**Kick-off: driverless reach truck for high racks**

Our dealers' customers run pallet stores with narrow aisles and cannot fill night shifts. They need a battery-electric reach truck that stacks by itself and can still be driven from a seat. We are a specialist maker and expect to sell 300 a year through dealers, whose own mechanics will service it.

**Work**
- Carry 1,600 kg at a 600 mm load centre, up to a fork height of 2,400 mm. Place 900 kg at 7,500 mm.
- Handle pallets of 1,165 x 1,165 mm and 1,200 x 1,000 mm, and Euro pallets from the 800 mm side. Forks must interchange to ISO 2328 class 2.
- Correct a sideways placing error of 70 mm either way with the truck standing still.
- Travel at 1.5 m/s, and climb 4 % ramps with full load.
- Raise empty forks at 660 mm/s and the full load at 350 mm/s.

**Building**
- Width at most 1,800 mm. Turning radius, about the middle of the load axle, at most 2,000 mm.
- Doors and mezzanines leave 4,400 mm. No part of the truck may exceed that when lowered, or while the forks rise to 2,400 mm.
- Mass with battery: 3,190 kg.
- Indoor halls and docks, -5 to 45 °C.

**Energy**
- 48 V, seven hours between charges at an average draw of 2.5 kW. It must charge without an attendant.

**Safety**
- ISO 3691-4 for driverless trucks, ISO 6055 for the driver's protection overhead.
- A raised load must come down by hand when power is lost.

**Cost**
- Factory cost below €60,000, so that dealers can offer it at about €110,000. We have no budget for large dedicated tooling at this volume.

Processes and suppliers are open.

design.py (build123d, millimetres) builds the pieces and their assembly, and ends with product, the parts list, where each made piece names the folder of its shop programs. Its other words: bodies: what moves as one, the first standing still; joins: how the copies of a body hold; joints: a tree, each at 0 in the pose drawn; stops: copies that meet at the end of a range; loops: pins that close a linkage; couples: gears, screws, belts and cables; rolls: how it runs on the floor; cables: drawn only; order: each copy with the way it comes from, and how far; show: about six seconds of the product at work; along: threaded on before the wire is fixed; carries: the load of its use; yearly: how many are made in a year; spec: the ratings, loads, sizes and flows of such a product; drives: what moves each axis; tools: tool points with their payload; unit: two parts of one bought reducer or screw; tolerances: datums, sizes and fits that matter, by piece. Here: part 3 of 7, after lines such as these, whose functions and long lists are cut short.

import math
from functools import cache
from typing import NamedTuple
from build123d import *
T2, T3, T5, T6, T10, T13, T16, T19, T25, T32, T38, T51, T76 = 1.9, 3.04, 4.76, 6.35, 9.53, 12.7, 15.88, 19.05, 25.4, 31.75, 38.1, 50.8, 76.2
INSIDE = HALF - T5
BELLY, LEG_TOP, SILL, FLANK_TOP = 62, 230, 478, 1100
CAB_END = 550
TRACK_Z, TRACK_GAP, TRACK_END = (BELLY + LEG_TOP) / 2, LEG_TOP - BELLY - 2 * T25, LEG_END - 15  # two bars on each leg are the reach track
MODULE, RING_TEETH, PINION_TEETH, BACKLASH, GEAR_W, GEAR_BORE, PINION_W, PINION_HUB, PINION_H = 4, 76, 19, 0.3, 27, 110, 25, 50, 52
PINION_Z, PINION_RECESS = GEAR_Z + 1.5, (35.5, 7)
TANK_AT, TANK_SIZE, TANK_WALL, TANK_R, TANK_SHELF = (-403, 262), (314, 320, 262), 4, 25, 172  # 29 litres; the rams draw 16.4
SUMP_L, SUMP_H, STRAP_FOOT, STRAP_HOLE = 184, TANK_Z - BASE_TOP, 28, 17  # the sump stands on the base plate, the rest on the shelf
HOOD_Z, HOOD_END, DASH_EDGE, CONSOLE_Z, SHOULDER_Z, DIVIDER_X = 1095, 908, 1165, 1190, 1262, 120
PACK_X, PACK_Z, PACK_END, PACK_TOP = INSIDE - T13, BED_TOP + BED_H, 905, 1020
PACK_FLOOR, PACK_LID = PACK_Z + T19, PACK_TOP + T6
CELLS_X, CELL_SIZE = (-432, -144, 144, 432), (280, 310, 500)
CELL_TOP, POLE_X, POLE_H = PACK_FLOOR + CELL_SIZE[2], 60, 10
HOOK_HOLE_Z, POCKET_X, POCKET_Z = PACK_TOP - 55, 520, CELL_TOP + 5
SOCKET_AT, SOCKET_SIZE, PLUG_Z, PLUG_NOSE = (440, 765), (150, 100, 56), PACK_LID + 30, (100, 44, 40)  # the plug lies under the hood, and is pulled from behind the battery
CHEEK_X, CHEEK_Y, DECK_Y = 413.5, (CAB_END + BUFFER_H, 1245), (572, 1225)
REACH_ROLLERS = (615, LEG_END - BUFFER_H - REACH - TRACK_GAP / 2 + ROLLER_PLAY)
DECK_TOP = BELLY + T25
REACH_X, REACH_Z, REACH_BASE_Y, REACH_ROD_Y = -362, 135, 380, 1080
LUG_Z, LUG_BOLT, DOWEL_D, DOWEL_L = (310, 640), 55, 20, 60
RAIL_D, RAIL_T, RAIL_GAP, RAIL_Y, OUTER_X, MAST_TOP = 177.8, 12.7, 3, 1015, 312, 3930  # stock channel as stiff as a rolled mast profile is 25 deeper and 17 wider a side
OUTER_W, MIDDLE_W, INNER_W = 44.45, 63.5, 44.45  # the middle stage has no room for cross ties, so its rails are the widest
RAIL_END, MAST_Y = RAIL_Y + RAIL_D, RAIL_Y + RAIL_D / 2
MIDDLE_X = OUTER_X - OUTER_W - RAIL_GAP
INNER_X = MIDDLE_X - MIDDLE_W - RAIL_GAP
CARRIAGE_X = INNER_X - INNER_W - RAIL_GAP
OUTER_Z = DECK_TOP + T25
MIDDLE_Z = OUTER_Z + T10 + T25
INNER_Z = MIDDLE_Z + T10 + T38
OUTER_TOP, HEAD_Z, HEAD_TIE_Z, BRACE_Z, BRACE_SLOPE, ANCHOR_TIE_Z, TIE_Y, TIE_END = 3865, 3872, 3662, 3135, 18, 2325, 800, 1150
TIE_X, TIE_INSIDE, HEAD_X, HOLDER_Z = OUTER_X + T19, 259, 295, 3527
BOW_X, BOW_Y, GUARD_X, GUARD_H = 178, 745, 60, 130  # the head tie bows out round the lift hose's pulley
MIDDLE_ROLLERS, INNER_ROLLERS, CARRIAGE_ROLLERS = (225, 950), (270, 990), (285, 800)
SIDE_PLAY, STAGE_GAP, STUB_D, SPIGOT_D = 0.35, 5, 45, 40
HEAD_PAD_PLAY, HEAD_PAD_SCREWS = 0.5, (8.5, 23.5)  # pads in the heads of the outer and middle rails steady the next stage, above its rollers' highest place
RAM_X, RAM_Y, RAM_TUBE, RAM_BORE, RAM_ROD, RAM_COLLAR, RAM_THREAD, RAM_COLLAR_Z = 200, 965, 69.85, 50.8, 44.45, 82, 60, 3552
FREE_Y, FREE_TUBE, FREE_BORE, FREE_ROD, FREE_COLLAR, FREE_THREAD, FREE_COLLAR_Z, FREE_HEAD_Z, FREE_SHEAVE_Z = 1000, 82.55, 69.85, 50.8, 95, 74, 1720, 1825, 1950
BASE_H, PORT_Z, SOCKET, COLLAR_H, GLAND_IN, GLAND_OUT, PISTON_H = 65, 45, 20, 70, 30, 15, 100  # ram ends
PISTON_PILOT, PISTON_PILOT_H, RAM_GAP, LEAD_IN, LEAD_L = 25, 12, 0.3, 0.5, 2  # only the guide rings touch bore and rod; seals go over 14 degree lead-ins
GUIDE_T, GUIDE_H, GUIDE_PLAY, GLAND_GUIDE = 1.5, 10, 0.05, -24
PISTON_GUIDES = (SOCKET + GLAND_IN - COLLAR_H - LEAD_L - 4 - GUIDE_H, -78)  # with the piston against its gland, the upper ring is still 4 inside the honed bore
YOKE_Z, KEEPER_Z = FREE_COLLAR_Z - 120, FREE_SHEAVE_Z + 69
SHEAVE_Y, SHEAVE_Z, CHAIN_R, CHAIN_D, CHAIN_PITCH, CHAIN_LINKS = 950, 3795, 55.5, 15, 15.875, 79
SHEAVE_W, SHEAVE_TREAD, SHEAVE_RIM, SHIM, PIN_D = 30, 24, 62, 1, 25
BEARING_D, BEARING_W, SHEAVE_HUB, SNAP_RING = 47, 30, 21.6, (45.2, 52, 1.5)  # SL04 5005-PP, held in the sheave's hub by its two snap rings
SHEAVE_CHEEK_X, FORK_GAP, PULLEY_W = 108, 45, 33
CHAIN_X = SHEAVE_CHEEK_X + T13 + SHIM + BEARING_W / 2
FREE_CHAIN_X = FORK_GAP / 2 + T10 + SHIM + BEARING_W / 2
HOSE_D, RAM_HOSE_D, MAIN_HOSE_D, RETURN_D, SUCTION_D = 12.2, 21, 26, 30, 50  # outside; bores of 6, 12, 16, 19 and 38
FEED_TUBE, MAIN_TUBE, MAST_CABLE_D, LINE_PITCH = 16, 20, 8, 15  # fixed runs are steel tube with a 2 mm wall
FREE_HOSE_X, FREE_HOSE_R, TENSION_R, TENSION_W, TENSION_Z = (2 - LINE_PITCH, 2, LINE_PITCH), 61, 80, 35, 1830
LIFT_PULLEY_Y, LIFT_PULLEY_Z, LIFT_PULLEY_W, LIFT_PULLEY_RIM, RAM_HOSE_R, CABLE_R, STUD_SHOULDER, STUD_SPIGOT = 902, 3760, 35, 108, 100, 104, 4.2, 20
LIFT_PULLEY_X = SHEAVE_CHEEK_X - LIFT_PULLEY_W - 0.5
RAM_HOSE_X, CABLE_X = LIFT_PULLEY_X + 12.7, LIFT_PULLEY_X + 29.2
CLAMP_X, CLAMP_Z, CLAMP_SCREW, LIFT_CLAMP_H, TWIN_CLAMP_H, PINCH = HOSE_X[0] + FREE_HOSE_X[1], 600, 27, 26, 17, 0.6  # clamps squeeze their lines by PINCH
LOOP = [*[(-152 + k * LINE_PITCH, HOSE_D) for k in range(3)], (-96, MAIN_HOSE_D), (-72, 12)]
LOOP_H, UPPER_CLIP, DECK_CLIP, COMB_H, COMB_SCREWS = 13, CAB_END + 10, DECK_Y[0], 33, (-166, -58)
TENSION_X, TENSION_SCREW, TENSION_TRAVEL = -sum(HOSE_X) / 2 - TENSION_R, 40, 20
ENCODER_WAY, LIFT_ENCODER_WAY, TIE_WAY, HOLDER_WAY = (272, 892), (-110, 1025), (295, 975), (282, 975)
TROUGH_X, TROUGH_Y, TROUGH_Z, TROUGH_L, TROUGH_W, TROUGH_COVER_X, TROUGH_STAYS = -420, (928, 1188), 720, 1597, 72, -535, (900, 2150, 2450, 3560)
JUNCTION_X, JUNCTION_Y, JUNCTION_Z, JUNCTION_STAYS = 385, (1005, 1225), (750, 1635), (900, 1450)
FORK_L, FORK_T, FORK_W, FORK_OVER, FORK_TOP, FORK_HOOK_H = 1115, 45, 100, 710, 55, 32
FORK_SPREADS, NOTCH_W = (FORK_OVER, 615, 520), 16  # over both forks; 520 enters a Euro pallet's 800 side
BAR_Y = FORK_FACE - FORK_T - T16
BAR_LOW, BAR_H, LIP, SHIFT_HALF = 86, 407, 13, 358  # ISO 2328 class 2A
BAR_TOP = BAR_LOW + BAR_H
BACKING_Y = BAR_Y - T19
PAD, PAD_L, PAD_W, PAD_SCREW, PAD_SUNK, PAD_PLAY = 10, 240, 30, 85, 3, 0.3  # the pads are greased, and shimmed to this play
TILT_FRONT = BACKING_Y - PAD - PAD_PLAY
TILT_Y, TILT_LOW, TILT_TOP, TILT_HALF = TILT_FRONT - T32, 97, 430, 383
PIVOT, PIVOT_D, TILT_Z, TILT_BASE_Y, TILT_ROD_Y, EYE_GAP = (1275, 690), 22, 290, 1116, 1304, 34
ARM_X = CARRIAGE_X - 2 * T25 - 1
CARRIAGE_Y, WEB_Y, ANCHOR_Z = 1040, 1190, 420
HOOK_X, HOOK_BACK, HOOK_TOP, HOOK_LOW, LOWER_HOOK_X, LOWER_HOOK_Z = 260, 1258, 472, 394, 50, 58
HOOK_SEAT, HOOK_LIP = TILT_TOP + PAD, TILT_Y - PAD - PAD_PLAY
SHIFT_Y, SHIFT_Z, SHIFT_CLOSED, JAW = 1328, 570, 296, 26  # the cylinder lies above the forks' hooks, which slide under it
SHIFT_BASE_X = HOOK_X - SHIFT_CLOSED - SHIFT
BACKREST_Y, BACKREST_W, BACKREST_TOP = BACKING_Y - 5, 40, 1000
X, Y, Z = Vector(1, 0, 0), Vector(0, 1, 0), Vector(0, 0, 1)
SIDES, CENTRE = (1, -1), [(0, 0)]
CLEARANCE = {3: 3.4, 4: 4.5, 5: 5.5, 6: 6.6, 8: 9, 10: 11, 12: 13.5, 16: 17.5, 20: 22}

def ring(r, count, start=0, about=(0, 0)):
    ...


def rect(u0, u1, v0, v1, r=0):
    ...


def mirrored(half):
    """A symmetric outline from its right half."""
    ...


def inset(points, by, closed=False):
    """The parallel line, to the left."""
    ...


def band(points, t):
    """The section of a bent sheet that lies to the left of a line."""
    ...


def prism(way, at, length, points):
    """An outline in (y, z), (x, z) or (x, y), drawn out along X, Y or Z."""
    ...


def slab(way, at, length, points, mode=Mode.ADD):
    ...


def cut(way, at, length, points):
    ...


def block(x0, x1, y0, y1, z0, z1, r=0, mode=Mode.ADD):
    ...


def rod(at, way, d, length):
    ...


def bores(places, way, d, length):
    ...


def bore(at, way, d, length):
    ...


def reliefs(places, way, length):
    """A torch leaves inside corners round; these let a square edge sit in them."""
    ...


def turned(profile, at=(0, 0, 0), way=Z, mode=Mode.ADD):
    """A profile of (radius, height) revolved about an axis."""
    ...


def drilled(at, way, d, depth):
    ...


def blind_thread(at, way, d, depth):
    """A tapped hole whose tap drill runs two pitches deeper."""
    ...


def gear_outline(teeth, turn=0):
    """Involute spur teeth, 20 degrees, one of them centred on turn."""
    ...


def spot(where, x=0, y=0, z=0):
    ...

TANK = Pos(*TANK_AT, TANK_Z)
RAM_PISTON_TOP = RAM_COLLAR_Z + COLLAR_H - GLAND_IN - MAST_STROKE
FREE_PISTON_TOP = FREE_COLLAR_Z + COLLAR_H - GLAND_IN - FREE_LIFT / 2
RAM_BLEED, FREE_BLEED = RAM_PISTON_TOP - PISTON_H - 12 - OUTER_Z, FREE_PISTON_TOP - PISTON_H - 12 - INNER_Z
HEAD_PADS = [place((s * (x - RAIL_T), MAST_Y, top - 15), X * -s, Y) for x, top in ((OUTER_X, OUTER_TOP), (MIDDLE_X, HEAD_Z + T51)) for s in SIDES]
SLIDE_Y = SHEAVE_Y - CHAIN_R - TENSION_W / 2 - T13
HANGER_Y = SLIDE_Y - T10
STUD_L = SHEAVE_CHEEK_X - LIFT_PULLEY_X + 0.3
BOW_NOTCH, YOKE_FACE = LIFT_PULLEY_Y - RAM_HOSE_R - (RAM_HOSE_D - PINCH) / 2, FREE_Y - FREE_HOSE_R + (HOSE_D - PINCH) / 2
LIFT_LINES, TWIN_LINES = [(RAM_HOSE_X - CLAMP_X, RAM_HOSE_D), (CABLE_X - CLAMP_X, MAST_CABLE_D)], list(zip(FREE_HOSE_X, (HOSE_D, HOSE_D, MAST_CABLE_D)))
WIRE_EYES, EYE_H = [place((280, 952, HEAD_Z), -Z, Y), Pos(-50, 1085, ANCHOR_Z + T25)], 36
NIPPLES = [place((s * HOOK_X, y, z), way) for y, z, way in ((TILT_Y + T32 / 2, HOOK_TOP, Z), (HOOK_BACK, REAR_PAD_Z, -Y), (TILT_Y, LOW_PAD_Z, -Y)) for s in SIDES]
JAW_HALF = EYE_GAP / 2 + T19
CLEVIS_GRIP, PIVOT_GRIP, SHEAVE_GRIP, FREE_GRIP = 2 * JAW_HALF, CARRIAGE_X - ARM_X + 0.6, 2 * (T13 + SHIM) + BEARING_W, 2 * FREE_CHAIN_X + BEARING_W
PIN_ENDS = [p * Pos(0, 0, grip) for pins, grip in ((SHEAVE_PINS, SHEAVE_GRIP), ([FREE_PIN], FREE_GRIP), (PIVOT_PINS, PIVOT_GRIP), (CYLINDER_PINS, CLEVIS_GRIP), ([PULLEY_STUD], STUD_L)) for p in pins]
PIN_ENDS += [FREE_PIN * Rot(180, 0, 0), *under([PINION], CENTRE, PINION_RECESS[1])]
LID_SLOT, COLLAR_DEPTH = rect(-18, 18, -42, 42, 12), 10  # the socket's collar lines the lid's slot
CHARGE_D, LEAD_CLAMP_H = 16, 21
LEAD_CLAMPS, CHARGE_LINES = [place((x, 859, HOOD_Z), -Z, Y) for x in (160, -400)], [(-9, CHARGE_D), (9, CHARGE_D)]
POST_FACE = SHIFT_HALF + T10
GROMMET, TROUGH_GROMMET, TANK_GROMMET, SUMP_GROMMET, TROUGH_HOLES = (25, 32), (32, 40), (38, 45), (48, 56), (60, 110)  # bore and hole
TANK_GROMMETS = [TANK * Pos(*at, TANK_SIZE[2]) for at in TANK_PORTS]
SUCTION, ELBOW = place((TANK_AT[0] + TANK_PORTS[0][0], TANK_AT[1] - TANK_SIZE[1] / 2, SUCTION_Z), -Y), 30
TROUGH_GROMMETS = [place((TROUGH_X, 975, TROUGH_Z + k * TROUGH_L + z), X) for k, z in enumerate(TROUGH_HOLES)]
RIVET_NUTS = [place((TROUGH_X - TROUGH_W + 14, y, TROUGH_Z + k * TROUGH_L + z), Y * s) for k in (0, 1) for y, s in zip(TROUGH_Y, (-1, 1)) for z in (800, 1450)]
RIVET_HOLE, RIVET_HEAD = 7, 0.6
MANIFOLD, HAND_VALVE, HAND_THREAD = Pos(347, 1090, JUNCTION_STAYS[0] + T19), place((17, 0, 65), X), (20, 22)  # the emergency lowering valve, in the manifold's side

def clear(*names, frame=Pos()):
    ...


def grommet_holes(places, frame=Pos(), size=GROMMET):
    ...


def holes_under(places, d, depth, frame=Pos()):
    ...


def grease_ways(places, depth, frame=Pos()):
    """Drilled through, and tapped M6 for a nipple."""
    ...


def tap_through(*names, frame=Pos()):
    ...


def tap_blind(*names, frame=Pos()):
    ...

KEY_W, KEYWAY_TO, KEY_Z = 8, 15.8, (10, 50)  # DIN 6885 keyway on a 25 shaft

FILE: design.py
def make_steering_pinion():  # an end washer and a locked screw hold it on its shaft; they lie in a recess, clear of the gearbox
    with BuildPart() as p:
        extrude(gear_outline(PINION_TEETH), PINION_W, dir=Z)
        rod((0, 0, 0), Z, PINION_HUB, PINION_H)
        bore((0, 0, 0), Z, PIN_D, PINION_H)
        block(0, KEYWAY_TO, -KEY_W / 2, KEY_W / 2, 0, PINION_H, mode=Mode.SUBTRACT)
        bore((0, 0, 0), Z, *PINION_RECESS)
    return p.part


def tank_body(by=0):
    w, l, h = TANK_SIZE
    side = [(-l / 2, -SUMP_H), (SUMP_L - l / 2, -SUMP_H), (SUMP_L - l / 2, 0), (l / 2, 0), (l / 2, h), (-l / 2, h)]
    body = prism(X, by - w / 2, w - 2 * by, inset([(*at, TANK_R) for at in side], by, True))
    return body.fillet(TANK_R - 5 - by, [e for e in body.edges() if e.bounding_box().size.X < 1])


def make_tank():
    with BuildPart() as p:
        add(tank_body())
        add(tank_body(TANK_WALL), mode=Mode.SUBTRACT)
        grommet_holes(TANK_GROMMETS, TANK, TANK_GROMMET)
        grommet_holes([SUCTION], TANK, SUMP_GROMMET)
    return p.part


def make_tank_strap():
    half, top = TANK_SIZE[1] / 2, TANK_SIZE[2]
    with BuildPart() as p:
        slab(X, -20, 40, band([(-half - STRAP_FOOT, -SUMP_H), (-half, -SUMP_H, 7), (-half, top, TANK_R), (half, top, TANK_R), (half, 0, 7), (half + STRAP_FOOT, 0)], T3))
        clear("Strap screw", frame=TANK)
    return p.part


def make_battery_floor():
    with BuildPart() as p:
        block(T19 - PACK_X, PACK_X - T19, CAB_END + T13, PACK_END - T13, PACK_Z, PACK_FLOOR)
        clear("Module screw")
    return p.part


def battery_wall(y):
    slab(Y, y, T13, rect(T19 - PACK_X, PACK_X - T19, PACK_Z, PACK_TOP))


def make_battery_front():
    with BuildPart() as p:
        battery_wall(CAB_END)
        tap_through("Battery lock screw", "Pack fuse screw")
    return p.part


def make_battery_back():
    with BuildPart() as p:
        battery_wall(PACK_END - T13)
        tap_through("Battery manager screw")
    return p.part


def make_battery_end():
    frame = Pos(PACK_X - T19, 0, 0)
    with BuildPart() as p:
        slab(X, 0, T19, rect(CAB_END, PACK_END, PACK_Z, PACK_TOP))
        bores([(0, y, HOOK_HOLE_Z) for y in (670, 785)], X, 40, T19)  # to pull it out and to lift it by
        tap_blind("Battery lid screw", frame=frame)
    return p.part


def make_battery_lid():
    with BuildPart() as p:
        block(1 - PACK_X, PACK_X - 1, CAB_END + 1, PACK_END, PACK_TOP, PACK_LID, 4)
        cut(Z, PACK_TOP, T6, [(SOCKET_AT[0] + x, SOCKET_AT[1] + y, r) for x, y, r in LID_SLOT])
        clear("Battery lid screw")
        tap_through("Battery socket screw")
    return p.part


def make_hook_pocket():  # hangs under the lid and shuts the cells off from the lifting holes
    with BuildPart() as p:
        slab(Y, CAB_END + T13 + 1.5, PACK_END - CAB_END - 2 * T13 - 3, band([(PACK_X - T19 - 1.5, POCKET_Z), (POCKET_X, POCKET_Z, 7), (POCKET_X, PACK_TOP)], -T3))
    return p.part


def make_battery_door():
    with BuildPart() as p:
        slab(X, 0, T5, [(CAB_END + 12, 298, 6), (765, 298, 20), (HOOD_END + T13, 355, 10), (HOOD_END + T13, HOOD_Z - 3, 15), (CAB_END + 12, HOOD_Z - 3, 15)])
        clear("Door screw", frame=Pos(INSIDE, 0, 0))
    return p.part


def make_door_strip():
    with BuildPart() as p:
        slab(X, 0, T2, rect(CAB_END + 13, CAB_END + 47, 300, 1035, 4))
    return p.part


def make_door_rail():  # the battery rolls out under it, and its socket through the notch
    with BuildPart() as p:
        slab(X, 0, T13, rect(670, 880, HOOD_Z - 40, HOOD_Z))
        cut(X, 0, T13, rect(SOCKET_AT[1] - SOCKET_SIZE[1] / 2 - 8, SOCKET_AT[1] + SOCKET_SIZE[1] / 2 + 8, HOOD_Z - 50, PACK_LID + SOCKET_SIZE[2] + 3, 4))
        tap_through("Door screw", frame=Pos(PACK_X, 0, 0))
    return p.part


def make_busbar():
    half = (CELLS_X[1] - CELLS_X[0]) / 2 - POLE_X
    with BuildPart() as p:
        block(-half - 18, half + 18, -20, 20, 0, T5, 6)
        bores([(s * half, 0, 0) for s in SIDES], Z, CLEARANCE[8], T5)
    return p.part


# ---------------------------------------------------------------- reach carriage and mast

def make_reach_deck():
    with BuildPart() as p:
        block(-CHEEK_X, CHEEK_X, *DECK_Y, BELLY, DECK_TOP)
        bores([(s * RAM_X, RAM_Y, BELLY) for s in SIDES], Z, 40, T25)
        bore((REACH_X, REACH_ROD_Y, BELLY), Z, 45, T25)
        cut(Z, BELLY, T25, rect(30, 330, 690, 860, 40))
        tap_through("Comb screw")
    return p.part


def make_hose_comb():  # grips each end of the rolling loop
    with BuildPart() as p:
        slab(Y, -T16 / 2, T16, rect(COMB_SCREWS[0] - 9, COMB_SCREWS[1] + 9, 0, COMB_H, 3))
        for x, d in LOOP:
            bore((x, -T16 / 2, LOOP_H), Y, d - PINCH, T16)
            cut(Y, -T16 / 2, T16, rect(x - 0.45 * d, x + 0.45 * d, 0, LOOP_H))
        bores([(x, 0, 0) for x in COMB_SCREWS], Z, CLEARANCE[6], COMB_H)
    return p.part


def make_comb_plate():
    with BuildPart() as p:
        block(COMB_SCREWS[0] - 9, COMB_SCREWS[1] + 9, -T16 / 2, T16 / 2, COMB_H, COMB_H + T3, 3)
        bores([(x, 0, COMB_H) for x in COMB_SCREWS], Z, CLEARANCE[6], T3)
    return p.part


def line_clamp(lines, h):
    with BuildPart() as p:
        slab(Y, -T16 / 2, T16, rect(-CLAMP_SCREW - 8, CLAMP_SCREW + 8, 0, h, 2))
        for x, d in lines:
            cut(Y, -T16 / 2, T16, [(x - d / 2, 0), (x + d / 2, 0), (x + d / 2, d - PINCH, d / 2), (x - d / 2, d - PINCH, d / 2)])
        bores([(*at, 0) for at in ring(CLAMP_SCREW, 2)], Z, CLEARANCE[6], h)
    return p.part


def make_lift_hose_clamp():
    return line_clamp(LIFT_LINES, LIFT_CLAMP_H)


def make_twin_hose_clamp():
    return line_clamp(TWIN_LINES, TWIN_CLAMP_H)


def make_lead_clamp():  # holds the charging leads under the hood
    return line_clamp(CHARGE_LINES, LEAD_CLAMP_H)


def make_clamp_plate():
    with BuildPart() as p:
        block(-CLAMP_SCREW - 8, CLAMP_SCREW + 8, -T16 / 2, T16 / 2, 0, T3, 3)
        bores([(*at, 0) for at in ring(CLAMP_SCREW, 2)], Z, CLEARANCE[6], T3)
    return p.part


def make_clamp_tab():
    with BuildPart() as p:
        slab(Y, RAIL_Y, T13, [(CLAMP_X - 40, CLAMP_Z - 15, 6), (INNER_X - INNER_W, CLAMP_Z - 30), (INNER_X - INNER_W, CLAMP_Z + 30), (CLAMP_X - 40, CLAMP_Z + 15, 6)])
        tap_through("Lift clamp screw")
    return p.part


def make_reach_cheek():
    with BuildPart() as p:
        slab(X, 0, T25, [(CHEEK_Y[0], BELLY), (CHEEK_Y[1], BELLY), (CHEEK_Y[1], 300), (RAIL_END + 10, 700, 20), (1005, 700, 20), (935, 205, 40), (CHEEK_Y[0], 205, 20)])
        bores([(0, y, TRACK_Z) for y in REACH_ROLLERS], X, SPIGOT_D, T25)
        bores([(0, MAST_Y, z + T38 / 2) for z in LUG_Z], X, DOWEL_D, T25)
        clear("Mast bolt", frame=Pos(CHEEK_X, 0, 0))
    return p.part


def make_roller_stub():  # plug-welded from behind and ground flush
    with BuildPart() as p:
        turned([(0, -10), (SPIGOT_D / 2 - 1.1, -10), (SPIGOT_D / 2 - 0.1, -9), (SPIGOT_D / 2 - 0.1, 0), (25, 0), (25, RAIL_GAP), (STUB_D / 2 + 0.02, RAIL_GAP), (STUB_D / 2 + 0.02, 19), (STUB_D / 2 - 1, 20), (0, 20)])
    return p.part


def rail(width, low, top, rollers=(), pad=None):
    """Mast channel with its back on x = 0, open toward -x. Both flanges are drilled for a head pad's screws, so that one rail serves either side."""
    with BuildPart() as p:
        block(-width, 0, -RAIL_D / 2, RAIL_D / 2, 0, top - low)
        block(-width, -RAIL_T, RAIL_T - RAIL_D / 2, RAIL_D / 2 - RAIL_T, 0, top - low, mode=Mode.SUBTRACT)
        for z in rollers:
            bore((0, 0, z - low), -X, SPIGOT_D, RAIL_T)
        if pad:
            bores([(-RAIL_T - by, -RAIL_D / 2, pad.position.Z - low) for by in HEAD_PAD_SCREWS], Y, CLEARANCE[6], RAIL_D)
    return p.part


def make_outer_rail():
    return rail(OUTER_W, OUTER_Z, OUTER_TOP, pad=HEAD_PADS[0])


def make_middle_rail():
    return rail(MIDDLE_W, MIDDLE_Z, HEAD_Z + T51, MIDDLE_ROLLERS, HEAD_PADS[2])


def make_inner_rail():
    return rail(INNER_W, INNER_Z, MAST_TOP, INNER_ROLLERS)


def head_pad(width, length):
    """Lies on a rail's web and against its rear flange; its face is z."""
    half, face = RAIL_D / 2 - RAIL_T, width - RAIL_T + RAIL_GAP - HEAD_PAD_PLAY
    with BuildPart() as p:
        slab(Y, -T19 / 2, T19, rect(half - length, half, 0, face, 2))
        for z in HEAD_PAD_SCREWS:
            blind_thread((half, 0, z), -X, 6, 20)
    return p.part


def make_outer_head_pad():  # short enough to go in behind the middle head
    return head_pad(OUTER_W, 66)


def make_middle_head_pad():
    return head_pad(MIDDLE_W, 150)


def make_outer_foot():
    with BuildPart() as p:
        slab(Z, DECK_TOP, T25, mirrored([(155, 995, 15), (155, 922, 10), (OUTER_X + 12, 922, 15), (OUTER_X + 12, RAIL_END + 8, 12)]))
        clear("Ram foot screw")
    return p.part


def make_mast_lug():  # its dowel hole is reamed through the cheek once the mast stands plumb
    end = CHEEK_X - T3
    with BuildPart() as p:
        block(OUTER_X, end, RAIL_Y, RAIL_END, 0, T38)
        for s in SIDES:
            blind_thread((end, MAST_Y + s * LUG_BOLT, T38 / 2), -X, 16, 34)
        drilled((end, MAST_Y, T38 / 2), -X, DOWEL_D - 0.5, DOWEL_L - T25 + 0.1)
        bore((end, MAST_Y, T38 / 2), -X, DOWEL_D, DOWEL_L - T25)
    return p.part


def make_mast_shim():  # picked to fill the gap that the two weldments leave
    with BuildPart() as p:
        slab(X, CHEEK_X - T3, T3, rect(RAIL_Y, RAIL_END, 0, T38, 3))
        bores([(CHEEK_X, MAST_Y + s * LUG_BOLT, T38 / 2) for s in SIDES], -X, CLEARANCE[16] + 1, T3)
        bore((CHEEK_X, MAST_Y, T38 / 2), -X, DOWEL_D + 3, T3)
    return p.part


def tie(z, inner_y, bow=()):
    """A tie that wraps both outer rails and passes in front of the rams."""
    slab(Z, z, T38, mirrored([*bow, (285, TIE_Y, 20), (TIE_X, TIE_Y + 70, 20), (TIE_X, TIE_END), (OUTER_X, TIE_END), (OUTER_X, RAIL_Y), (OUTER_X - OUTER_W + 2, RAIL_Y), (TIE_INSIDE, RAIL_Y - 12), (TIE_INSIDE, inner_y, 25)]))
    reliefs([(s * OUTER_X, RAIL_Y, z) for s in SIDES], Z, T38)

def make_anchor_tie():
    with BuildPart() as p:
        tie(ANCHOR_TIE_Z, 918)
        bores([(s * CHAIN_X, SHEAVE_Y - CHAIN_R, ANCHOR_TIE_Z) for s in SIDES], Z, CLEARANCE[16], T38)
        bores([(*at, ANCHOR_TIE_Z) for at in ((TENSION_X + TENSION_R, SHEAVE_Y - CHAIN_R), (TENSION_X - TENSION_R, SLIDE_Y + 6), TIE_WAY)], Z, 34, T38)  # hoses and cables
    return p.part


def make_head_tie():
    with BuildPart() as p:
        tie(HEAD_TIE_Z, GUSSET_Y, [(BOW_X, BOW_Y, 10), (BOW_X + 60, TIE_Y, 10)])
        cut(Z, HEAD_TIE_Z, T38, rect(CLAMP_X - 41, CLAMP_X + 41, BOW_NOTCH, GUSSET_Y + 10, 5))  # for the lift hose, its clamp and its pulley
        bore((*ENCODER_WAY, HEAD_TIE_Z), Z, 16, T38)
        tap_blind("Mast encoder screw", "Lift clamp screw")
    return p.part


def make_pulley_guard():
    with BuildPart() as p:
        low = HEAD_TIE_Z + T38
        slab(Y, BOW_Y + 2, T6, [(GUARD_X, low), (BOW_X - 4, low), (BOW_X - 4, low + GUARD_H, 8), (GUARD_X, low + GUARD_H, 8)])
    return p.part


def make_brace():
    with BuildPart() as p:
        slab(Z, 0, T32, mirrored([(285, 0, 20), (TIE_X, 70, 20), (TIE_X, 365), (OUTER_X, 365), (OUTER_X, 95, 30), (255, 55, 30)]))
    return p.part


def make_head_cheek():
    with BuildPart() as p:
        slab(X, 0, T19, [(1005, HEAD_TIE_Z + T38), (TIE_END, HEAD_TIE_Z + T38), (TIE_END, 3918, 8), (1005, 3918, 8)])
    return p.part


GUSSET_Y = 875


def make_gusset():
    with BuildPart() as p:
        slab(Y, -T13, T13, [(135, HEAD_TIE_Z), (205, HOLDER_Z), (285, HOLDER_Z), (285, HEAD_TIE_Z)])
    return p.part


def stand_off(tip):
    """An edge that steps back from its own rail just short of the flange's tip, clear of the next stage."""
    return (tip + 2, RAIL_Y), (tip, RAIL_Y - STAGE_GAP)


def make_ram_holder():  # the ram stands on its foot, with its collar and weld clear above this ring; the anchor lug passes its round end
    with BuildPart() as p:
        slab(Z, HOLDER_Z, T13, [(205, GUSSET_Y), (285, GUSSET_Y), (OUTER_X, 960), (OUTER_X, RAIL_Y), *stand_off(OUTER_X - OUTER_W), (153, RAIL_Y - STAGE_GAP, 45), (153, 930, 15)])
        bore((RAM_X, RAM_Y, HOLDER_Z), Z, RAM_TUBE + 1.15, T13)
        bore((*HOLDER_WAY, HOLDER_Z), Z, 30, T13)
    return p.part


def make_pulley_hanger():
    x, slot = TENSION_X, TENSION_SCREW + TENSION_TRAVEL + 5.5
    with BuildPart() as p:
        slab(Y, HANGER_Y, T10, [(x - 115, ANCHOR_TIE_Z), (x - 115, 2255, 15), (x - 55, 2190, 20), (x - 55, 1960, 20), (x - 38, 1915, 20), (x - 38, 1735, 20), (x - 68, 1700, 20), (x - 68, 1560, 60), (x + 62, 1560, 60),
                                (x + 62, 1700, 20), (x + 38, 1735, 20), (x + 38, 1915, 20), (x - 20, 1960, 20), (x - 20, ANCHOR_TIE_Z)])
        cut(Y, HANGER_Y, T10, [(x - 50, 1578, 42), (x + 44, 1578, 42), (x + 44, 1690, 15), (x - 50, 1690, 15)])
        cut(Y, HANGER_Y, T10, rect(x - 5.5, x + 5.5, TENSION_Z - slot, TENSION_Z + slot, 5))
        tap_through("Twin clamp screw")
    return p.part


def make_tension_slide():  # pulled down its slot until the hoses are taut, then clamped
    with BuildPart() as p:
        slab(Y, SLIDE_Y, T13, rect(TENSION_X - 20, TENSION_X + 20, TENSION_Z - TENSION_SCREW - 16, TENSION_Z + TENSION_SCREW + 16, 8))
        bore((TENSION_X, SLIDE_Y, TENSION_Z), Y, 10, T13)
        tap_through("Tension screw")
    return p.part


def side_stay(length, holes):
    with BuildPart() as p:
        block(0, length, -54, 54, 0, T19)
        for y in holes:
            blind_thread((length, y, T19 / 2), -X, 8, 20)
    return p.part


def make_trough_stay():
    return side_stay(-TROUGH_X - OUTER_X, (-35, 35))


def make_junction_stay():
    with BuildPart() as p:
        add(side_stay(JUNCTION_X - T3 - OUTER_X, (-30, 30)))
        tap_through("Mast manifold screw", frame=Pos(OUTER_X, 1090, JUNCTION_STAYS[0]))
        bore((MANIFOLD.position.X - OUTER_X, 0, 0), Z, 32, T19)  # for the drain
    return p.part


def make_stop_pad():
    with BuildPart() as p:
        block(-17, 17, -20, 20, 0, T10, 3)
    return p.part


def make_middle_foot():
    with BuildPart() as p:
        block(-MIDDLE_X, MIDDLE_X, RAIL_Y, RAIL_END, MIDDLE_Z - T25, MIDDLE_Z)
    return p.part


def make_middle_head():
    with BuildPart() as p:
        slab(Z, HEAD_Z, T51, mirrored([(245, 830, 20), (HEAD_X, 875, 20), (HEAD_X, 1110), (MIDDLE_X, 1110), (MIDDLE_X, RAIL_Y), *stand_off(MIDDLE_X - MIDDLE_W), (85, RAIL_Y - STAGE_GAP, 10), (85, 900, 25)]))
        reliefs([(s * MIDDLE_X, RAIL_Y, HEAD_Z) for s in SIDES], Z, T51)
        clear("Ram head screw")
        blind_thread(WIRE_EYES[0].position, Z, 6, 15)
    return p.part


def make_sheave_cheek():
    with BuildPart() as p:
        slab(X, 0, T13, [(SHEAVE_Y - 50, HEAD_Z), (SHEAVE_Y - 32, SHEAVE_Z - 32, 25), (SHEAVE_Y + 32, SHEAVE_Z - 32, 25), (SHEAVE_Y + 50, HEAD_Z)])
        bore((0, SHEAVE_Y, SHEAVE_Z), X, PIN_D, T13)
    return p.part


def make_pulley_cheek():  # a sheave cheek that also carries the lift hose's pulley
    y, z = LIFT_PULLEY_Y - 26, LIFT_PULLEY_Z - 26
    with BuildPart() as p:
        slab(X, 0, T13, [(SHEAVE_Y - 50, HEAD_Z), (y, z + 50, 30), (y, z, 24), (y + 45, z, 20), (SHEAVE_Y + 32, SHEAVE_Z - 28, 25), (SHEAVE_Y + 50, HEAD_Z)])
        bore((0, SHEAVE_Y, SHEAVE_Z), X, PIN_D, T13)
        bore((0, LIFT_PULLEY_Y, LIFT_PULLEY_Z), X, STUD_SPIGOT, T13)
    return p.part


def make_pulley_stud():  # plug-welded from behind and ground flush
    spigot, r = STUD_SPIGOT / 2 - 0.1, PIN_D / 2 - 0.02
    with BuildPart() as p:
        turned([(0, -10), (spigot - 1, -10), (spigot, -9), (spigot, 0), (17, 0), (17, STUD_SHOULDER), (r, STUD_SHOULDER), (r, STUD_L - 1), (r - 1, STUD_L), (0, STUD_L)])
        blind_thread((0, 0, STUD_L), -Z, 8, 16)
    return p.part


def make_inner_foot():
    with BuildPart() as p:
        slab(Z, INNER_Z - T38, T38, mirrored([(64, 950, 20), (64, 1024, 10), (INNER_X - INNER_W - 2, 1024), (INNER_X - INNER_W, RAIL_Y), (INNER_X, RAIL_Y), (INNER_X, RAIL_END)]))
        clear("Free ram foot screw")
        tap_through("Anchor lug bolt")
    return p.part


def ram_ring(z, t, play):
    rod((0, FREE_Y, z), Z, 105, t)
    bore((0, FREE_Y, z), Z, FREE_TUBE + play, t)


def make_ram_yoke():  # steadies the free-lift ram sideways
    web = INNER_X - INNER_W
    with BuildPart() as p:
        slab(Z, YOKE_Z, T25, mirrored([(40, YOKE_FACE, 4), (66, RAIL_Y + 1, 15), (web, RAIL_Y + 1), (web, RAIL_Y + RAIL_T), (140, 1036)]))
        ram_ring(YOKE_Z, T25, 1.15)
        bore((*LIFT_ENCODER_WAY, YOKE_Z), Z, 7, T25)
        tap_blind("Twin clamp screw")
    return p.part


def make_chain_bracket():  # anchors the free-lift chains on their own ram
    z = FREE_COLLAR_Z - T32
    with BuildPart() as p:
        slab(Z, z, T32, mirrored([(24, 946, 6), (24, 924, 8), (65, 924, 14), (65, FREE_Y, 20), (35, FREE_Y + 35)]))
        ram_ring(z, T32, 0.35)
        bores([(s * FREE_CHAIN_X, FREE_Y - CHAIN_R, z) for s in SIDES], Z, CLEARANCE[16], T32)
    return p.part


def make_inner_tie():
    web = INNER_X - INNER_W
    with BuildPart() as p:
        slab(Y, RAIL_Y, T13, [(-web, MAST_TOP), (-web, 3700), (-110, 3700, 20), (-88, 3572, 15), (-12, 3572, 15), (10, 3700, 20), (web, 3700), (web, MAST_TOP)])
        tap_through("Lift encoder screw", "Overhead sensor screw")
    return p.part


def make_anchor_lug():
    with BuildPart() as p:
        block(CHAIN_X - 24, CHAIN_X + 15, 987, 1110, INNER_Z, INNER_Z + T32, 6)
        bore((CHAIN_X, SHEAVE_Y + CHAIN_R, INNER_Z), Z, CLEARANCE[16], T32)
        clear("Anchor lug bolt")
    return p.part


def trough(k):
    x, (y0, y1), frame = TROUGH_X, TROUGH_Y, Pos(0, 0, TROUGH_Z + k * TROUGH_L)
    with BuildPart() as p:
        slab(Z, 0, TROUGH_L - 1, band([(x - TROUGH_W, y0), (x, y0, 7), (x, y1, 7), (x - TROUGH_W, y1)], T3))
        grommet_holes([TROUGH_GROMMETS[k]], frame, TROUGH_GROMMET)
        clear("Trough screw", frame=frame)
        for nut in (frame.inverse() * at for at in RIVET_NUTS[4 * k:4 * k + 4]):
            bore(nut.position, spot(nut, z=-1) - nut.position, RIVET_HOLE, T3)
    return p.part


def make_lower_trough():
    return trough(0)


def make_upper_trough():
    return trough(1)


def make_trough_cover():
    x, y0, y1 = TROUGH_X - TROUGH_W + 28, TROUGH_Y[0] - RIVET_HEAD - T2, TROUGH_Y[1] + RIVET_HEAD + T2
    with BuildPart() as p:
        slab(Z, -44, TROUGH_L - 1, band([(x, y1), (TROUGH_COVER_X, y1, 4), (TROUGH_COVER_X, y0, 4), (x, y0)], T2))
        clear("Trough cover screw", frame=Pos(0, 0, TROUGH_Z))
    return p.part


JUNCTION = [(258, JUNCTION_Y[0]), (JUNCTION_X, JUNCTION_Y[0], 7), (JUNCTION_X, JUNCTION_Y[1], 7), (OUTER_X + 3, JUNCTION_Y[1])]


def make_junction_cover():
    with BuildPart() as p:
        slab(Z, JUNCTION_Z[0], JUNCTION_Z[1] - JUNCTION_Z[0] - T3, band(JUNCTION, T3))
        clear("Junction screw")
        bore((MANIFOLD * HAND_VALVE).position, X, 32, 30)  # the lowering valve's knob stands out here
    return p.part


NOTCH = [(OUTER_X + 3, RAIL_Y - 2), (372, RAIL_Y - 2, 8), (372, RAIL_Y + 24, 8), (OUTER_X + 3, RAIL_Y + 24)]  # open, so that the cover comes off past the hoses


def make_junction_top():
    with BuildPart() as p:
        slab(Z, JUNCTION_Z[1] - T3, T3, [*JUNCTION, *reversed(NOTCH[1:]), (JUNCTION[0][0], RAIL_Y - 2)])
    return p.part


# ---------------------------------------------------------------- lift rams, sheaves and pins

PORT_D, PORT_PITCH, SPOT_D, SPOT_DEPTH = 18, 1.5, 30, 4  # ISO 9974 port M18 x 1.5, with its spot face


def ram_base(tube, inside):  # bevelled for a full weld, which is dressed flush to pass the holder
    r, spigot = tube / 2 - 0.3, inside / 2 - 0.15
    root = inside / 2 + 1.5
    with BuildPart() as p:
        turned([(0, 0), (r - 1, 0), (r, 1), (r, BASE_H - min(r - root, 4)), (root, BASE_H), (spigot, BASE_H), (spigot, BASE_H + 9), (spigot - 1, BASE_H + 10), (0, BASE_H + 10)])
        blind_thread((0, 0, 0), Z, 16, 23)
        drilled((0, 0, BASE_H + 10), -Z, 14, BASE_H + 12 - PORT_Z)
        drilled((tube / 2, 0, PORT_Z), -X, PORT_D - PORT_PITCH, tube / 2 - 3)
        bore((tube / 2, 0, PORT_Z), -X, PORT_D, SPOT_DEPTH + 15)
        bore((tube / 2, 0, PORT_Z), -X, SPOT_D, SPOT_DEPTH)
    return p.part


def ram_tube(tube, inside, length, bleed):  # honed; its bleed screw sits just under the lowered piston
    with BuildPart() as p:
        rod((0, 0, 0), Z, tube, length)
        turned([(0, 0), (inside / 2, 0), (inside / 2, length - LEAD_L), (inside / 2 + LEAD_IN, length), (0, length)], mode=Mode.SUBTRACT)
        bore((0, 0, bleed - BASE_H), X, 6, tube)
    return p.part


def ram_collar(tube, outer, thread):
    r, socket = outer / 2, tube / 2 + 0.15
    with BuildPart() as p:
        turned([(socket, 0), (r - 1, 0), (r, 1), (r, COLLAR_H - 1), (r - 1, COLLAR_H), (thread / 2, COLLAR_H), (thread / 2, SOCKET), (socket, SOCKET)])
        bore((0, 0, SOCKET + 10), X, 3, r)  # vents the room behind the piston
    return p.part


SEAL_Z, SEAL_W, SEAL_H, SQUEEZE = 3, 4, 8, 0.6


def ram_gland(rod_d, outer, thread):  # inside
    r, hole, major, guide = outer / 2 - 1, rod_d / 2 + RAM_GAP, thread / 2, rod_d / 2 + GUIDE_PLAY + GUIDE_T
    with BuildPart() as p:
        turned([(hole, -GLAND_IN), (major - 1.5, -GLAND_IN), (major, 1.5 - GLAND_IN), (major, -4), (major - 1.5, -4), (major - 1.5, 0), (r, 0), (r, GLAND_OUT - 1), (r - 1, GLAND_OUT), (hole, GLAND_OUT),
                (hole, SEAL_Z + SEAL_H), (rod_d / 2 + SEAL_W, SEAL_Z + SEAL_H), (rod_d / 2 + SEAL_W, SEAL_Z), (hole, SEAL_Z),
                (hole, GLAND_GUIDE + GUIDE_H), (guide, GLAND_GUIDE + GUIDE_H), (guide, GLAND_GUIDE), (hole, GLAND_GUIDE)])
        for at in ring(r - 6.5, 2):  # for the pin spanner
            drilled((*at, GLAND_OUT), -Z, 5, 6)
    return p.part


def ram_rod(rod_d, length):  # reamed for the piston's pilot
    r = rod_d / 2
    with BuildPart() as p:
        turned([(0, 0), (r, 0), (r, length - LEAD_L), (r - LEAD_IN, length), (0, length)])
        blind_thread((0, 0, 0), Z, 16, PISTON_PILOT_H + 34)
        drilled((0, 0, 0), Z, PISTON_PILOT - 0.5, PISTON_PILOT_H + 1.1)
        bore((0, 0, 0), Z, PISTON_PILOT, PISTON_PILOT_H + 1)
        blind_thread((0, 0, length), -Z, 16, 34)
    return p.part


def make_ram_base():
    return ram_base(RAM_TUBE, RAM_BORE)


def make_ram_tube():
    return ram_tube(RAM_TUBE, RAM_BORE, RAM_COLLAR_Z + SOCKET - OUTER_Z - BASE_H, RAM_BLEED)


def make_ram_collar():
    return ram_collar(RAM_TUBE, RAM_COLLAR, RAM_THREAD)


def make_ram_gland():
    return ram_gland(RAM_ROD, RAM_COLLAR, RAM_THREAD)


def make_ram_rod():
    return ram_rod(RAM_ROD, HEAD_Z - RAM_PISTON_TOP)


PISTON_SEAL_Z = -93


def piston(inside):  # long enough to be the stop tube
    r, hole, pilot = inside / 2 - RAM_GAP, CLEARANCE[16] / 2, PISTON_PILOT / 2 - 0.02
    with BuildPart() as p:
        turned([(r, -1), (r - 1, 0), (pilot, 0), (pilot, PISTON_PILOT_H - 1), (pilot - 1, PISTON_PILOT_H), (hole, PISTON_PILOT_H), (hole, -PISTON_H), (r - 1, -PISTON_H), (r, 1 - PISTON_H)])
        turned(rect(inside / 2 - SEAL_W, inside, PISTON_SEAL_Z, PISTON_SEAL_Z + SEAL_H), mode=Mode.SUBTRACT)
        for z in PISTON_GUIDES:
            turned(rect(inside / 2 - GUIDE_PLAY - GUIDE_T, inside, z, z + GUIDE_H), mode=Mode.SUBTRACT)
    return p.part


def make_ram_piston():
    return piston(RAM_BORE)


def make_free_ram_base():
    return ram_base(FREE_TUBE, FREE_BORE)


def make_free_ram_tube():
    return ram_tube(FREE_TUBE, FREE_BORE, FREE_COLLAR_Z + SOCKET - INNER_Z - BASE_H, FREE_BLEED)


def make_free_ram_collar():
    return ram_collar(FREE_TUBE, FREE_COLLAR, FREE_THREAD)


def make_free_ram_gland():
    return ram_gland(FREE_ROD, FREE_COLLAR, FREE_THREAD)


def make_free_ram_rod():
    return ram_rod(FREE_ROD, FREE_HEAD_Z - FREE_PISTON_TOP)


def make_free_ram_piston():
    return piston(FREE_BORE)


def make_sheave_saddle():
    half = FORK_GAP / 2
    with BuildPart() as p:
        block(-half, half, FREE_Y - 32, FREE_Y + 32, FREE_HEAD_Z, FREE_HEAD_Z + T32)
        clear("Free ram head screw")
    return p.part


def make_saddle_cheek():
    with BuildPart() as p:
        slab(X, 0, T10, [(FREE_Y - 32, FREE_HEAD_Z), (FREE_Y + 32, FREE_HEAD_Z), (FREE_Y + 32, FREE_SHEAVE_Z + 20, 30), (FREE_Y + 20, KEEPER_Z), (FREE_Y - 20, KEEPER_Z), (FREE_Y - 32, FREE_SHEAVE_Z + 20, 30)])
        bore((0, FREE_Y, FREE_SHEAVE_Z), X, PIN_D, T10)
    return p.part


def make_chain_keeper():  # too close over sheaves and pulley for a slack chain or hose to climb out
    half = FREE_CHAIN_X + SHEAVE_W / 2
    with BuildPart() as p:
        block(-half, half, FREE_Y - 25, FREE_Y + 25, KEEPER_Z, KEEPER_Z + T6, 4)
        bore((0, FREE_Y, KEEPER_Z), Z, 22, T6)
    return p.part


SHEAVE_SEAT = BEARING_D - 0.03  # P7


def make_chain_sheave(seat=SHEAVE_SEAT):  # dished on both sides for the bearing's snap rings
    tread, half, hub, mouth = CHAIN_R - CHAIN_D / 2 - 0.5, SHEAVE_W / 2, SHEAVE_HUB / 2, SHEAVE_SEAT / 2 + 0.5
    side = [(tread, SHEAVE_TREAD / 2), (SHEAVE_RIM, half - 2), (SHEAVE_RIM, half), (33, half), (29, hub), (mouth, hub), (seat / 2, hub - mouth + seat / 2)]
    with BuildPart() as p:
        turned([*side, *[(r, -z) for r, z in reversed(side)]])
    return p.part


def pulley(pitch_r, lines, width, hole):
    """A groove for each line (place, diameter), as deep as the hoses are thick."""
    rim = pitch_r + HOSE_D / 2
    with BuildPart() as p:
        turned(rect(hole / 2, rim, -width / 2, width / 2))
        for z, d in lines:
            turned(rect(pitch_r - d / 2 - 0.3, rim + 1, z - d / 2 - 0.2, z + d / 2 + 0.2), mode=Mode.SUBTRACT)
    return p.part


TWIN_GROOVES = [(-LINE_PITCH / 2, HOSE_D), (LINE_PITCH / 2, HOSE_D)]


def make_mast_pulley():
    return pulley(CHAIN_R, TWIN_GROOVES, PULLEY_W - 0.6, 30.3)


def make_free_lift_pulley():
    return pulley(FREE_HOSE_R, TWIN_LINES, FORK_GAP - 1, PIN_D + 0.3)


def make_tension_pulley():
    return pulley(TENSION_R, TWIN_GROOVES, TENSION_W - 0.6, 12.3)


def make_lift_hose_pulley():  # dished to clear the sheave pin's head
    hole, hub = PIN_D / 2 + 0.15, STUD_L - STUD_SHOULDER - 0.6
    with BuildPart() as p:
        turned([(hole, 0), (LIFT_PULLEY_RIM, 0), (LIFT_PULLEY_RIM, LIFT_PULLEY_W), (80, LIFT_PULLEY_W), (80, hub), (hole, hub)])
        for x, r, d in ((RAM_HOSE_X, RAM_HOSE_R, RAM_HOSE_D), (CABLE_X, CABLE_R, MAST_CABLE_D)):
            z = x - LIFT_PULLEY_X
            turned(rect(r - d / 2, LIFT_PULLEY_RIM + 1, z - d / 2 - 0.2, z + d / 2 + 0.2), mode=Mode.SUBTRACT)
    return p.part


def pin(d, grip, journal=0):  # head under z = 0; a washer and screw hold the far end
    r = d / 2 - 0.02
    neck = [(15, -journal), (15, 0)] if journal else []
    with BuildPart() as p:
        turned([(0, -journal - 3), (17, -journal - 3), (17.5, -journal - 2.5), (17.5, -journal), *neck, (r, 0), (r, grip - 1), (r - 1, grip), (0, grip)])
        blind_thread((0, 0, grip), -Z, 8, 16)
    return p.part


def make_sheave_pin():
    return pin(PIN_D, SHEAVE_GRIP)


def make_pulley_pin():  # a sheave pin with a journal for the small hoses' pulley
    return pin(PIN_D, SHEAVE_GRIP, PULLEY_W)


def make_free_lift_pin():  # a washer and screw at each end
    r = PIN_D / 2 - 0.02
    with BuildPart() as p:
        turned([(0, 0), (r - 1, 0), (r, 1), (r, FREE_GRIP - 1), (r - 1, FREE_GRIP), (0, FREE_GRIP)])
        blind_thread((0, 0, 0), Z, 8, 16)
        blind_thread((0, 0, FREE_GRIP), -Z, 8, 16)
    return p.part


def make_pivot_pin():
    return pin(PIVOT_D, PIVOT_GRIP)


def make_cylinder_pin():
    return pin(PIN_D, CLEVIS_GRIP)


def make_pin_washer():
    with BuildPart() as p:
        rod((0, 0, 0), Z, 35, T6)
        clear("Pin screw", frame=PIN_ENDS[0])
    return p.part


# ---------------------------------------------------------------- fork carriage, tilt frame, shifter and forks

def make_carriage_plate():
    low, step = INNER_Z + T10, INNER_Z + T32 + 16  # the step clears the anchor lug's bolts
    with BuildPart() as p:
        slab(X, 0, T25, [(CARRIAGE_Y, step, 8), (1122, step, 8), (1132, low), (1230, low, 15), (1230, 600, 40), (PIVOT[0] + 38, PIVOT[1] - 30, 25), (PIVOT[0] + 38, PIVOT[1] + 35, 25), (1160, 850, 25), (CARRIAGE_Y, 850, 15)])
        bores([(0, MAST_Y, z) for z in CARRIAGE_ROLLERS], X, SPIGOT_D, T25)
        bore((0, *PIVOT), X, PIVOT_D, T25)
    return p.part


CARRIAGE_IN = CARRIAGE_X - T25


def make_anchor_plate():
    with BuildPart() as p:
        slab(Z, ANCHOR_Z, T25, mirrored([(33, 1072, 10), (33, CARRIAGE_Y + 8), (41, CARRIAGE_Y), (CARRIAGE_IN, CARRIAGE_Y), (CARRIAGE_IN, 1175)]))
        bores([(s * FREE_CHAIN_X, FREE_Y + CHAIN_R, ANCHOR_Z) for s in SIDES], Z, CLEARANCE[16], T25)
        tap_through("Carriage valve screw")
        holes_under(WIRE_EYES[1:], 6, T25)
    return p.part


def make_carriage_web():
    with BuildPart() as p:
        slab(Y, WEB_Y, T19, rect(-CARRIAGE_IN, CARRIAGE_IN, 600, 770))
    return p.part


THRUST_Y = TILT_BASE_Y - 27


def make_thrust_plate():
    with BuildPart() as p:
        slab(Y, THRUST_Y - T32, T32, rect(-CARRIAGE_IN, CARRIAGE_IN, 244, 345))
    return p.part


def make_base_lug():
    with BuildPart() as p:
        slab(X, 0, T19, [(THRUST_Y, TILT_Z - 36), (TILT_BASE_Y + 24, TILT_Z - 28, 18), (TILT_BASE_Y + 24, TILT_Z + 28, 18), (THRUST_Y, TILT_Z + 36)])
        bore((0, TILT_BASE_Y, TILT_Z), X, PIN_D, T19)
    return p.part


TILT_WINDOW = (225, 345)


def make_tilt_frame():
    with BuildPart() as p:
        slab(Y, TILT_Y, T32, rect(-TILT_HALF, TILT_HALF, TILT_LOW, TILT_TOP, 5))
        cut(Y, TILT_Y, T32, rect(-ARM_X - 18, ARM_X + 18, *TILT_WINDOW, 10))
        tap_blind("Pad screw")
        grease_ways(NIPPLES[4:], T32)
    return p.part


def make_tilt_arm():  # deepest at the frame's top edge, which it steps over; a full weld there is ground flush, and the step runs out in a taper
    back = CARRIAGE_Y + 148
    with BuildPart() as p:
        slab(X, 0, T25, [(1262, 135, 15), (TILT_Y, 135), (TILT_Y, TILT_TOP), (TILT_FRONT, TILT_TOP), (TILT_FRONT, TILT_TOP + 22, 60), (TILT_Y, SHIFT_Z - JAW_HALF - 14, 60), (TILT_Y, 640, 30), (PIVOT[0] + 34, PIVOT[1] - 20, 20),
                         (PIVOT[0] + 34, PIVOT[1] + 36, 30), (1238, PIVOT[1] + 36, 30), (1215, 590, 200), (back, 520, 100), (back, 300, 100)])
        reliefs([(0, TILT_Y, TILT_TOP)], X, T25)
        bore((0, TILT_ROD_Y, TILT_Z), X, 42, T25)  # the rod's pin comes out here
        bore((0, *PIVOT), X, PIN_D, T25)
    return p.part


def make_rod_eye_lug():
    with BuildPart() as p:
        slab(X, 0, T19, [(TILT_Y, TILT_WINDOW[0]), (TILT_FRONT, TILT_WINDOW[0]), (TILT_FRONT, TILT_WINDOW[1]), (TILT_Y, TILT_WINDOW[1]), (TILT_ROD_Y - 30, TILT_Z + 20, 15), (TILT_ROD_Y - 30, TILT_Z - 20, 15)])
        bore((0, TILT_ROD_Y, TILT_Z), X, PIN_D, T19)
    return p.part


def make_shift_lug():  # two of these tie the tilt arms together and are the cylinder's clevis
    x, back, outside, inside = SHIFT_BASE_X, 1262, -ARM_X - T25 - 0.3, 0.3 - ARM_X
    with BuildPart() as p:
        slab(Z, 0, T19, [(ARM_X, back), (ARM_X, TILT_Y), (x + 29, TILT_Y, 4), (x + 29, SHIFT_Y + JAW, 20), (x - 29, SHIFT_Y + JAW, 20), (x - 29, back + 10, 6), (outside, back + 10), (outside, TILT_Y), (inside, TILT_Y), (inside, back)])
        reliefs([(at, TILT_Y, 0) for at in (outside, inside)], Z, T19)
        bore((x, SHIFT_Y, 0), Z, PIN_D, T19)
    return p.part


SHIFT_WINDOW = rect(-215, 215, 190, 350, 25)


def make_fork_bar():  # notched for the forks' latch pins; the backrest's posts are the end stops
    with BuildPart() as p:
        slab(Y, BAR_Y, T16, rect(-SHIFT_HALF, SHIFT_HALF, BAR_LOW, BAR_TOP))
        cut(Y, BAR_Y, T16, SHIFT_WINDOW)
        for x in (s * (spread - FORK_W) / 2 for s in SIDES for spread in FORK_SPREADS):
            cut(Y, BAR_Y, T16, rect(x - NOTCH_W / 2, x + NOTCH_W / 2, BAR_TOP - LIP, BAR_TOP + LIP, 2))
    return p.part


def shift_boss_blank():
    low, top = SHIFT_Z - JAW_HALF, SHIFT_Z + JAW_HALF
    with BuildPart() as p:
        slab(X, -T76 / 2, T76, [(HOOK_BACK, HOOK_TOP), (SHIFT_Y - JAW, HOOK_TOP), (SHIFT_Y - JAW, low, 5), (SHIFT_Y + JAW, low), (SHIFT_Y + JAW, top), (HOOK_BACK, top, 10)])
    return p.part


def make_shift_boss():  # the clevis of the cylinder's rod, on the right hook
    with BuildPart() as p:
        add(shift_boss_blank())
        cut(X, -T76 / 2, T76, rect(SHIFT_Y - JAW, SHIFT_Y + JAW, SHIFT_Z - EYE_GAP / 2, SHIFT_Z + EYE_GAP / 2))
        bore((0, SHIFT_Y, SHIFT_Z - JAW_HALF), Z, PIN_D, CLEVIS_GRIP)
    return p.part


def make_backing_plate():
    with BuildPart() as p:
        tab = LOWER_HOOK_X + T51 + 4
        slab(Y, BACKING_Y, T19, mirrored([(tab, LOWER_HOOK_Z, 5), (tab, BAR_LOW + LIP, 5), (SHIFT_HALF, BAR_LOW + LIP), (SHIFT_HALF, BAR_TOP - LIP)]))
        cut(Y, BACKING_Y, T19, SHIFT_WINDOW)
        tap_through("Hook screw")
        tap_blind("Backrest screw", "Pallet camera screw")
    return p.part


def upper_hook_blank(stock=0):
    with BuildPart() as p:
        slab(X, -T76 / 2, T76, [(BACKING_Y, HOOK_SEAT - stock), (BACKING_Y, HOOK_TOP), (HOOK_BACK, HOOK_TOP), (HOOK_BACK, HOOK_LOW, 5), (HOOK_LIP + stock, HOOK_LOW), (HOOK_LIP + stock, HOOK_SEAT - stock, 1.5 * stock)])
    return p.part


def make_upper_hook():  # both sliding faces are milled and left bare
    with BuildPart() as p:
        add(upper_hook_blank())
        grease_ways(NIPPLES[:4:2], HOOK_TOP - HOOK_SEAT, Pos(HOOK_X, 0, 0))
    return p.part


def make_lower_hook():  # only a keeper: it runs clear of the frame
    back, lip, top = TILT_Y - 20, TILT_Y - 2, TILT_LOW - 2
    with BuildPart() as p:
        slab(X, 0, T51, [(BACKING_Y, LOWER_HOOK_Z), (BACKING_Y, top), (lip, top), (lip, TILT_LOW + 25), (back, TILT_LOW + 25, 5), (back, LOWER_HOOK_Z, 5)])
        clear("Hook screw", frame=Pos(LOWER_HOOK_X, 0, 0))
    return p.part


def make_slide_pad():
    with BuildPart() as p:
        block(-PAD_L / 2, PAD_L / 2, -PAD_W / 2, PAD_W / 2, 0, PAD, 3)
        bore((0, 0, 0), Z, 6, PAD)  # for the grease
        for at in ring(PAD_SCREW, 2):
            bore((*at, 0), Z, CLEARANCE[6], PAD)
            turned([(0, PAD_SUNK), (6.72 + PAD_SUNK, PAD_SUNK), (0, -6.72)], (*at, PAD - PAD_SUNK), Z, Mode.SUBTRACT)
    return p.part


def make_backrest():
    with BuildPart() as p:
        slab(Y, BACKREST_Y, BACKREST_W, band([(POST_FACE, 380), (POST_FACE, BACKREST_TOP, 30), (-POST_FACE, BACKREST_TOP, 30), (-POST_FACE, 380)], T10))
        clear("Backrest screw")
    return p.part


def make_backrest_grid():
    with BuildPart() as p:
        slab(Y, BACKREST_Y + BACKREST_W - T6, T6, [(-SHIFT_HALF, 610), (SHIFT_HALF, 610), (SHIFT_HALF, BACKREST_TOP - T10, 30 - T10), (-SHIFT_HALF, BACKREST_TOP - T10, 30 - T10)])
        for x in range(-288, 289, 144):
            cut(Y, BACKREST_Y + BACKREST_W - T6, T6, rect(x - 56, x + 56, 645, 960, 12))
    return p.part


def make_sensor_tab():
    with BuildPart() as p:
        slab(Y, BACKREST_Y, T10, [(POST_FACE, -25), (445, -25, 5), (445, 25, 5), (POST_FACE, 25)])
        bores([(x, BACKREST_Y, 0) for x in (390, 430)], Y, CLEARANCE[5], T10)
    return p.part


# ---------------------------------------------------------------- bought parts

BUTTON_HEAD = {4: (7.6, 2.2), 5: (9.5, 2.75), 6: (10.5, 3.3), 8: (14, 4.4), 10: (17.5, 5.5)}
CAP_HEAD = {3: 5.5, 4: 7, 5: 8.5, 6: 10, 8: 13, 10: 16, 12: 18, 16: 24}
BOLT_HEAD = {6: (10, 4), 8: (13, 5.3), 10: (16, 6.4), 12: (18, 7.5), 16: (24, 10)}
KEY_SIZE = {3: 2.5, 4: 3, 5: 4, 6: 5, 8: 6, 10: 8, 12: 10, 16: 14}
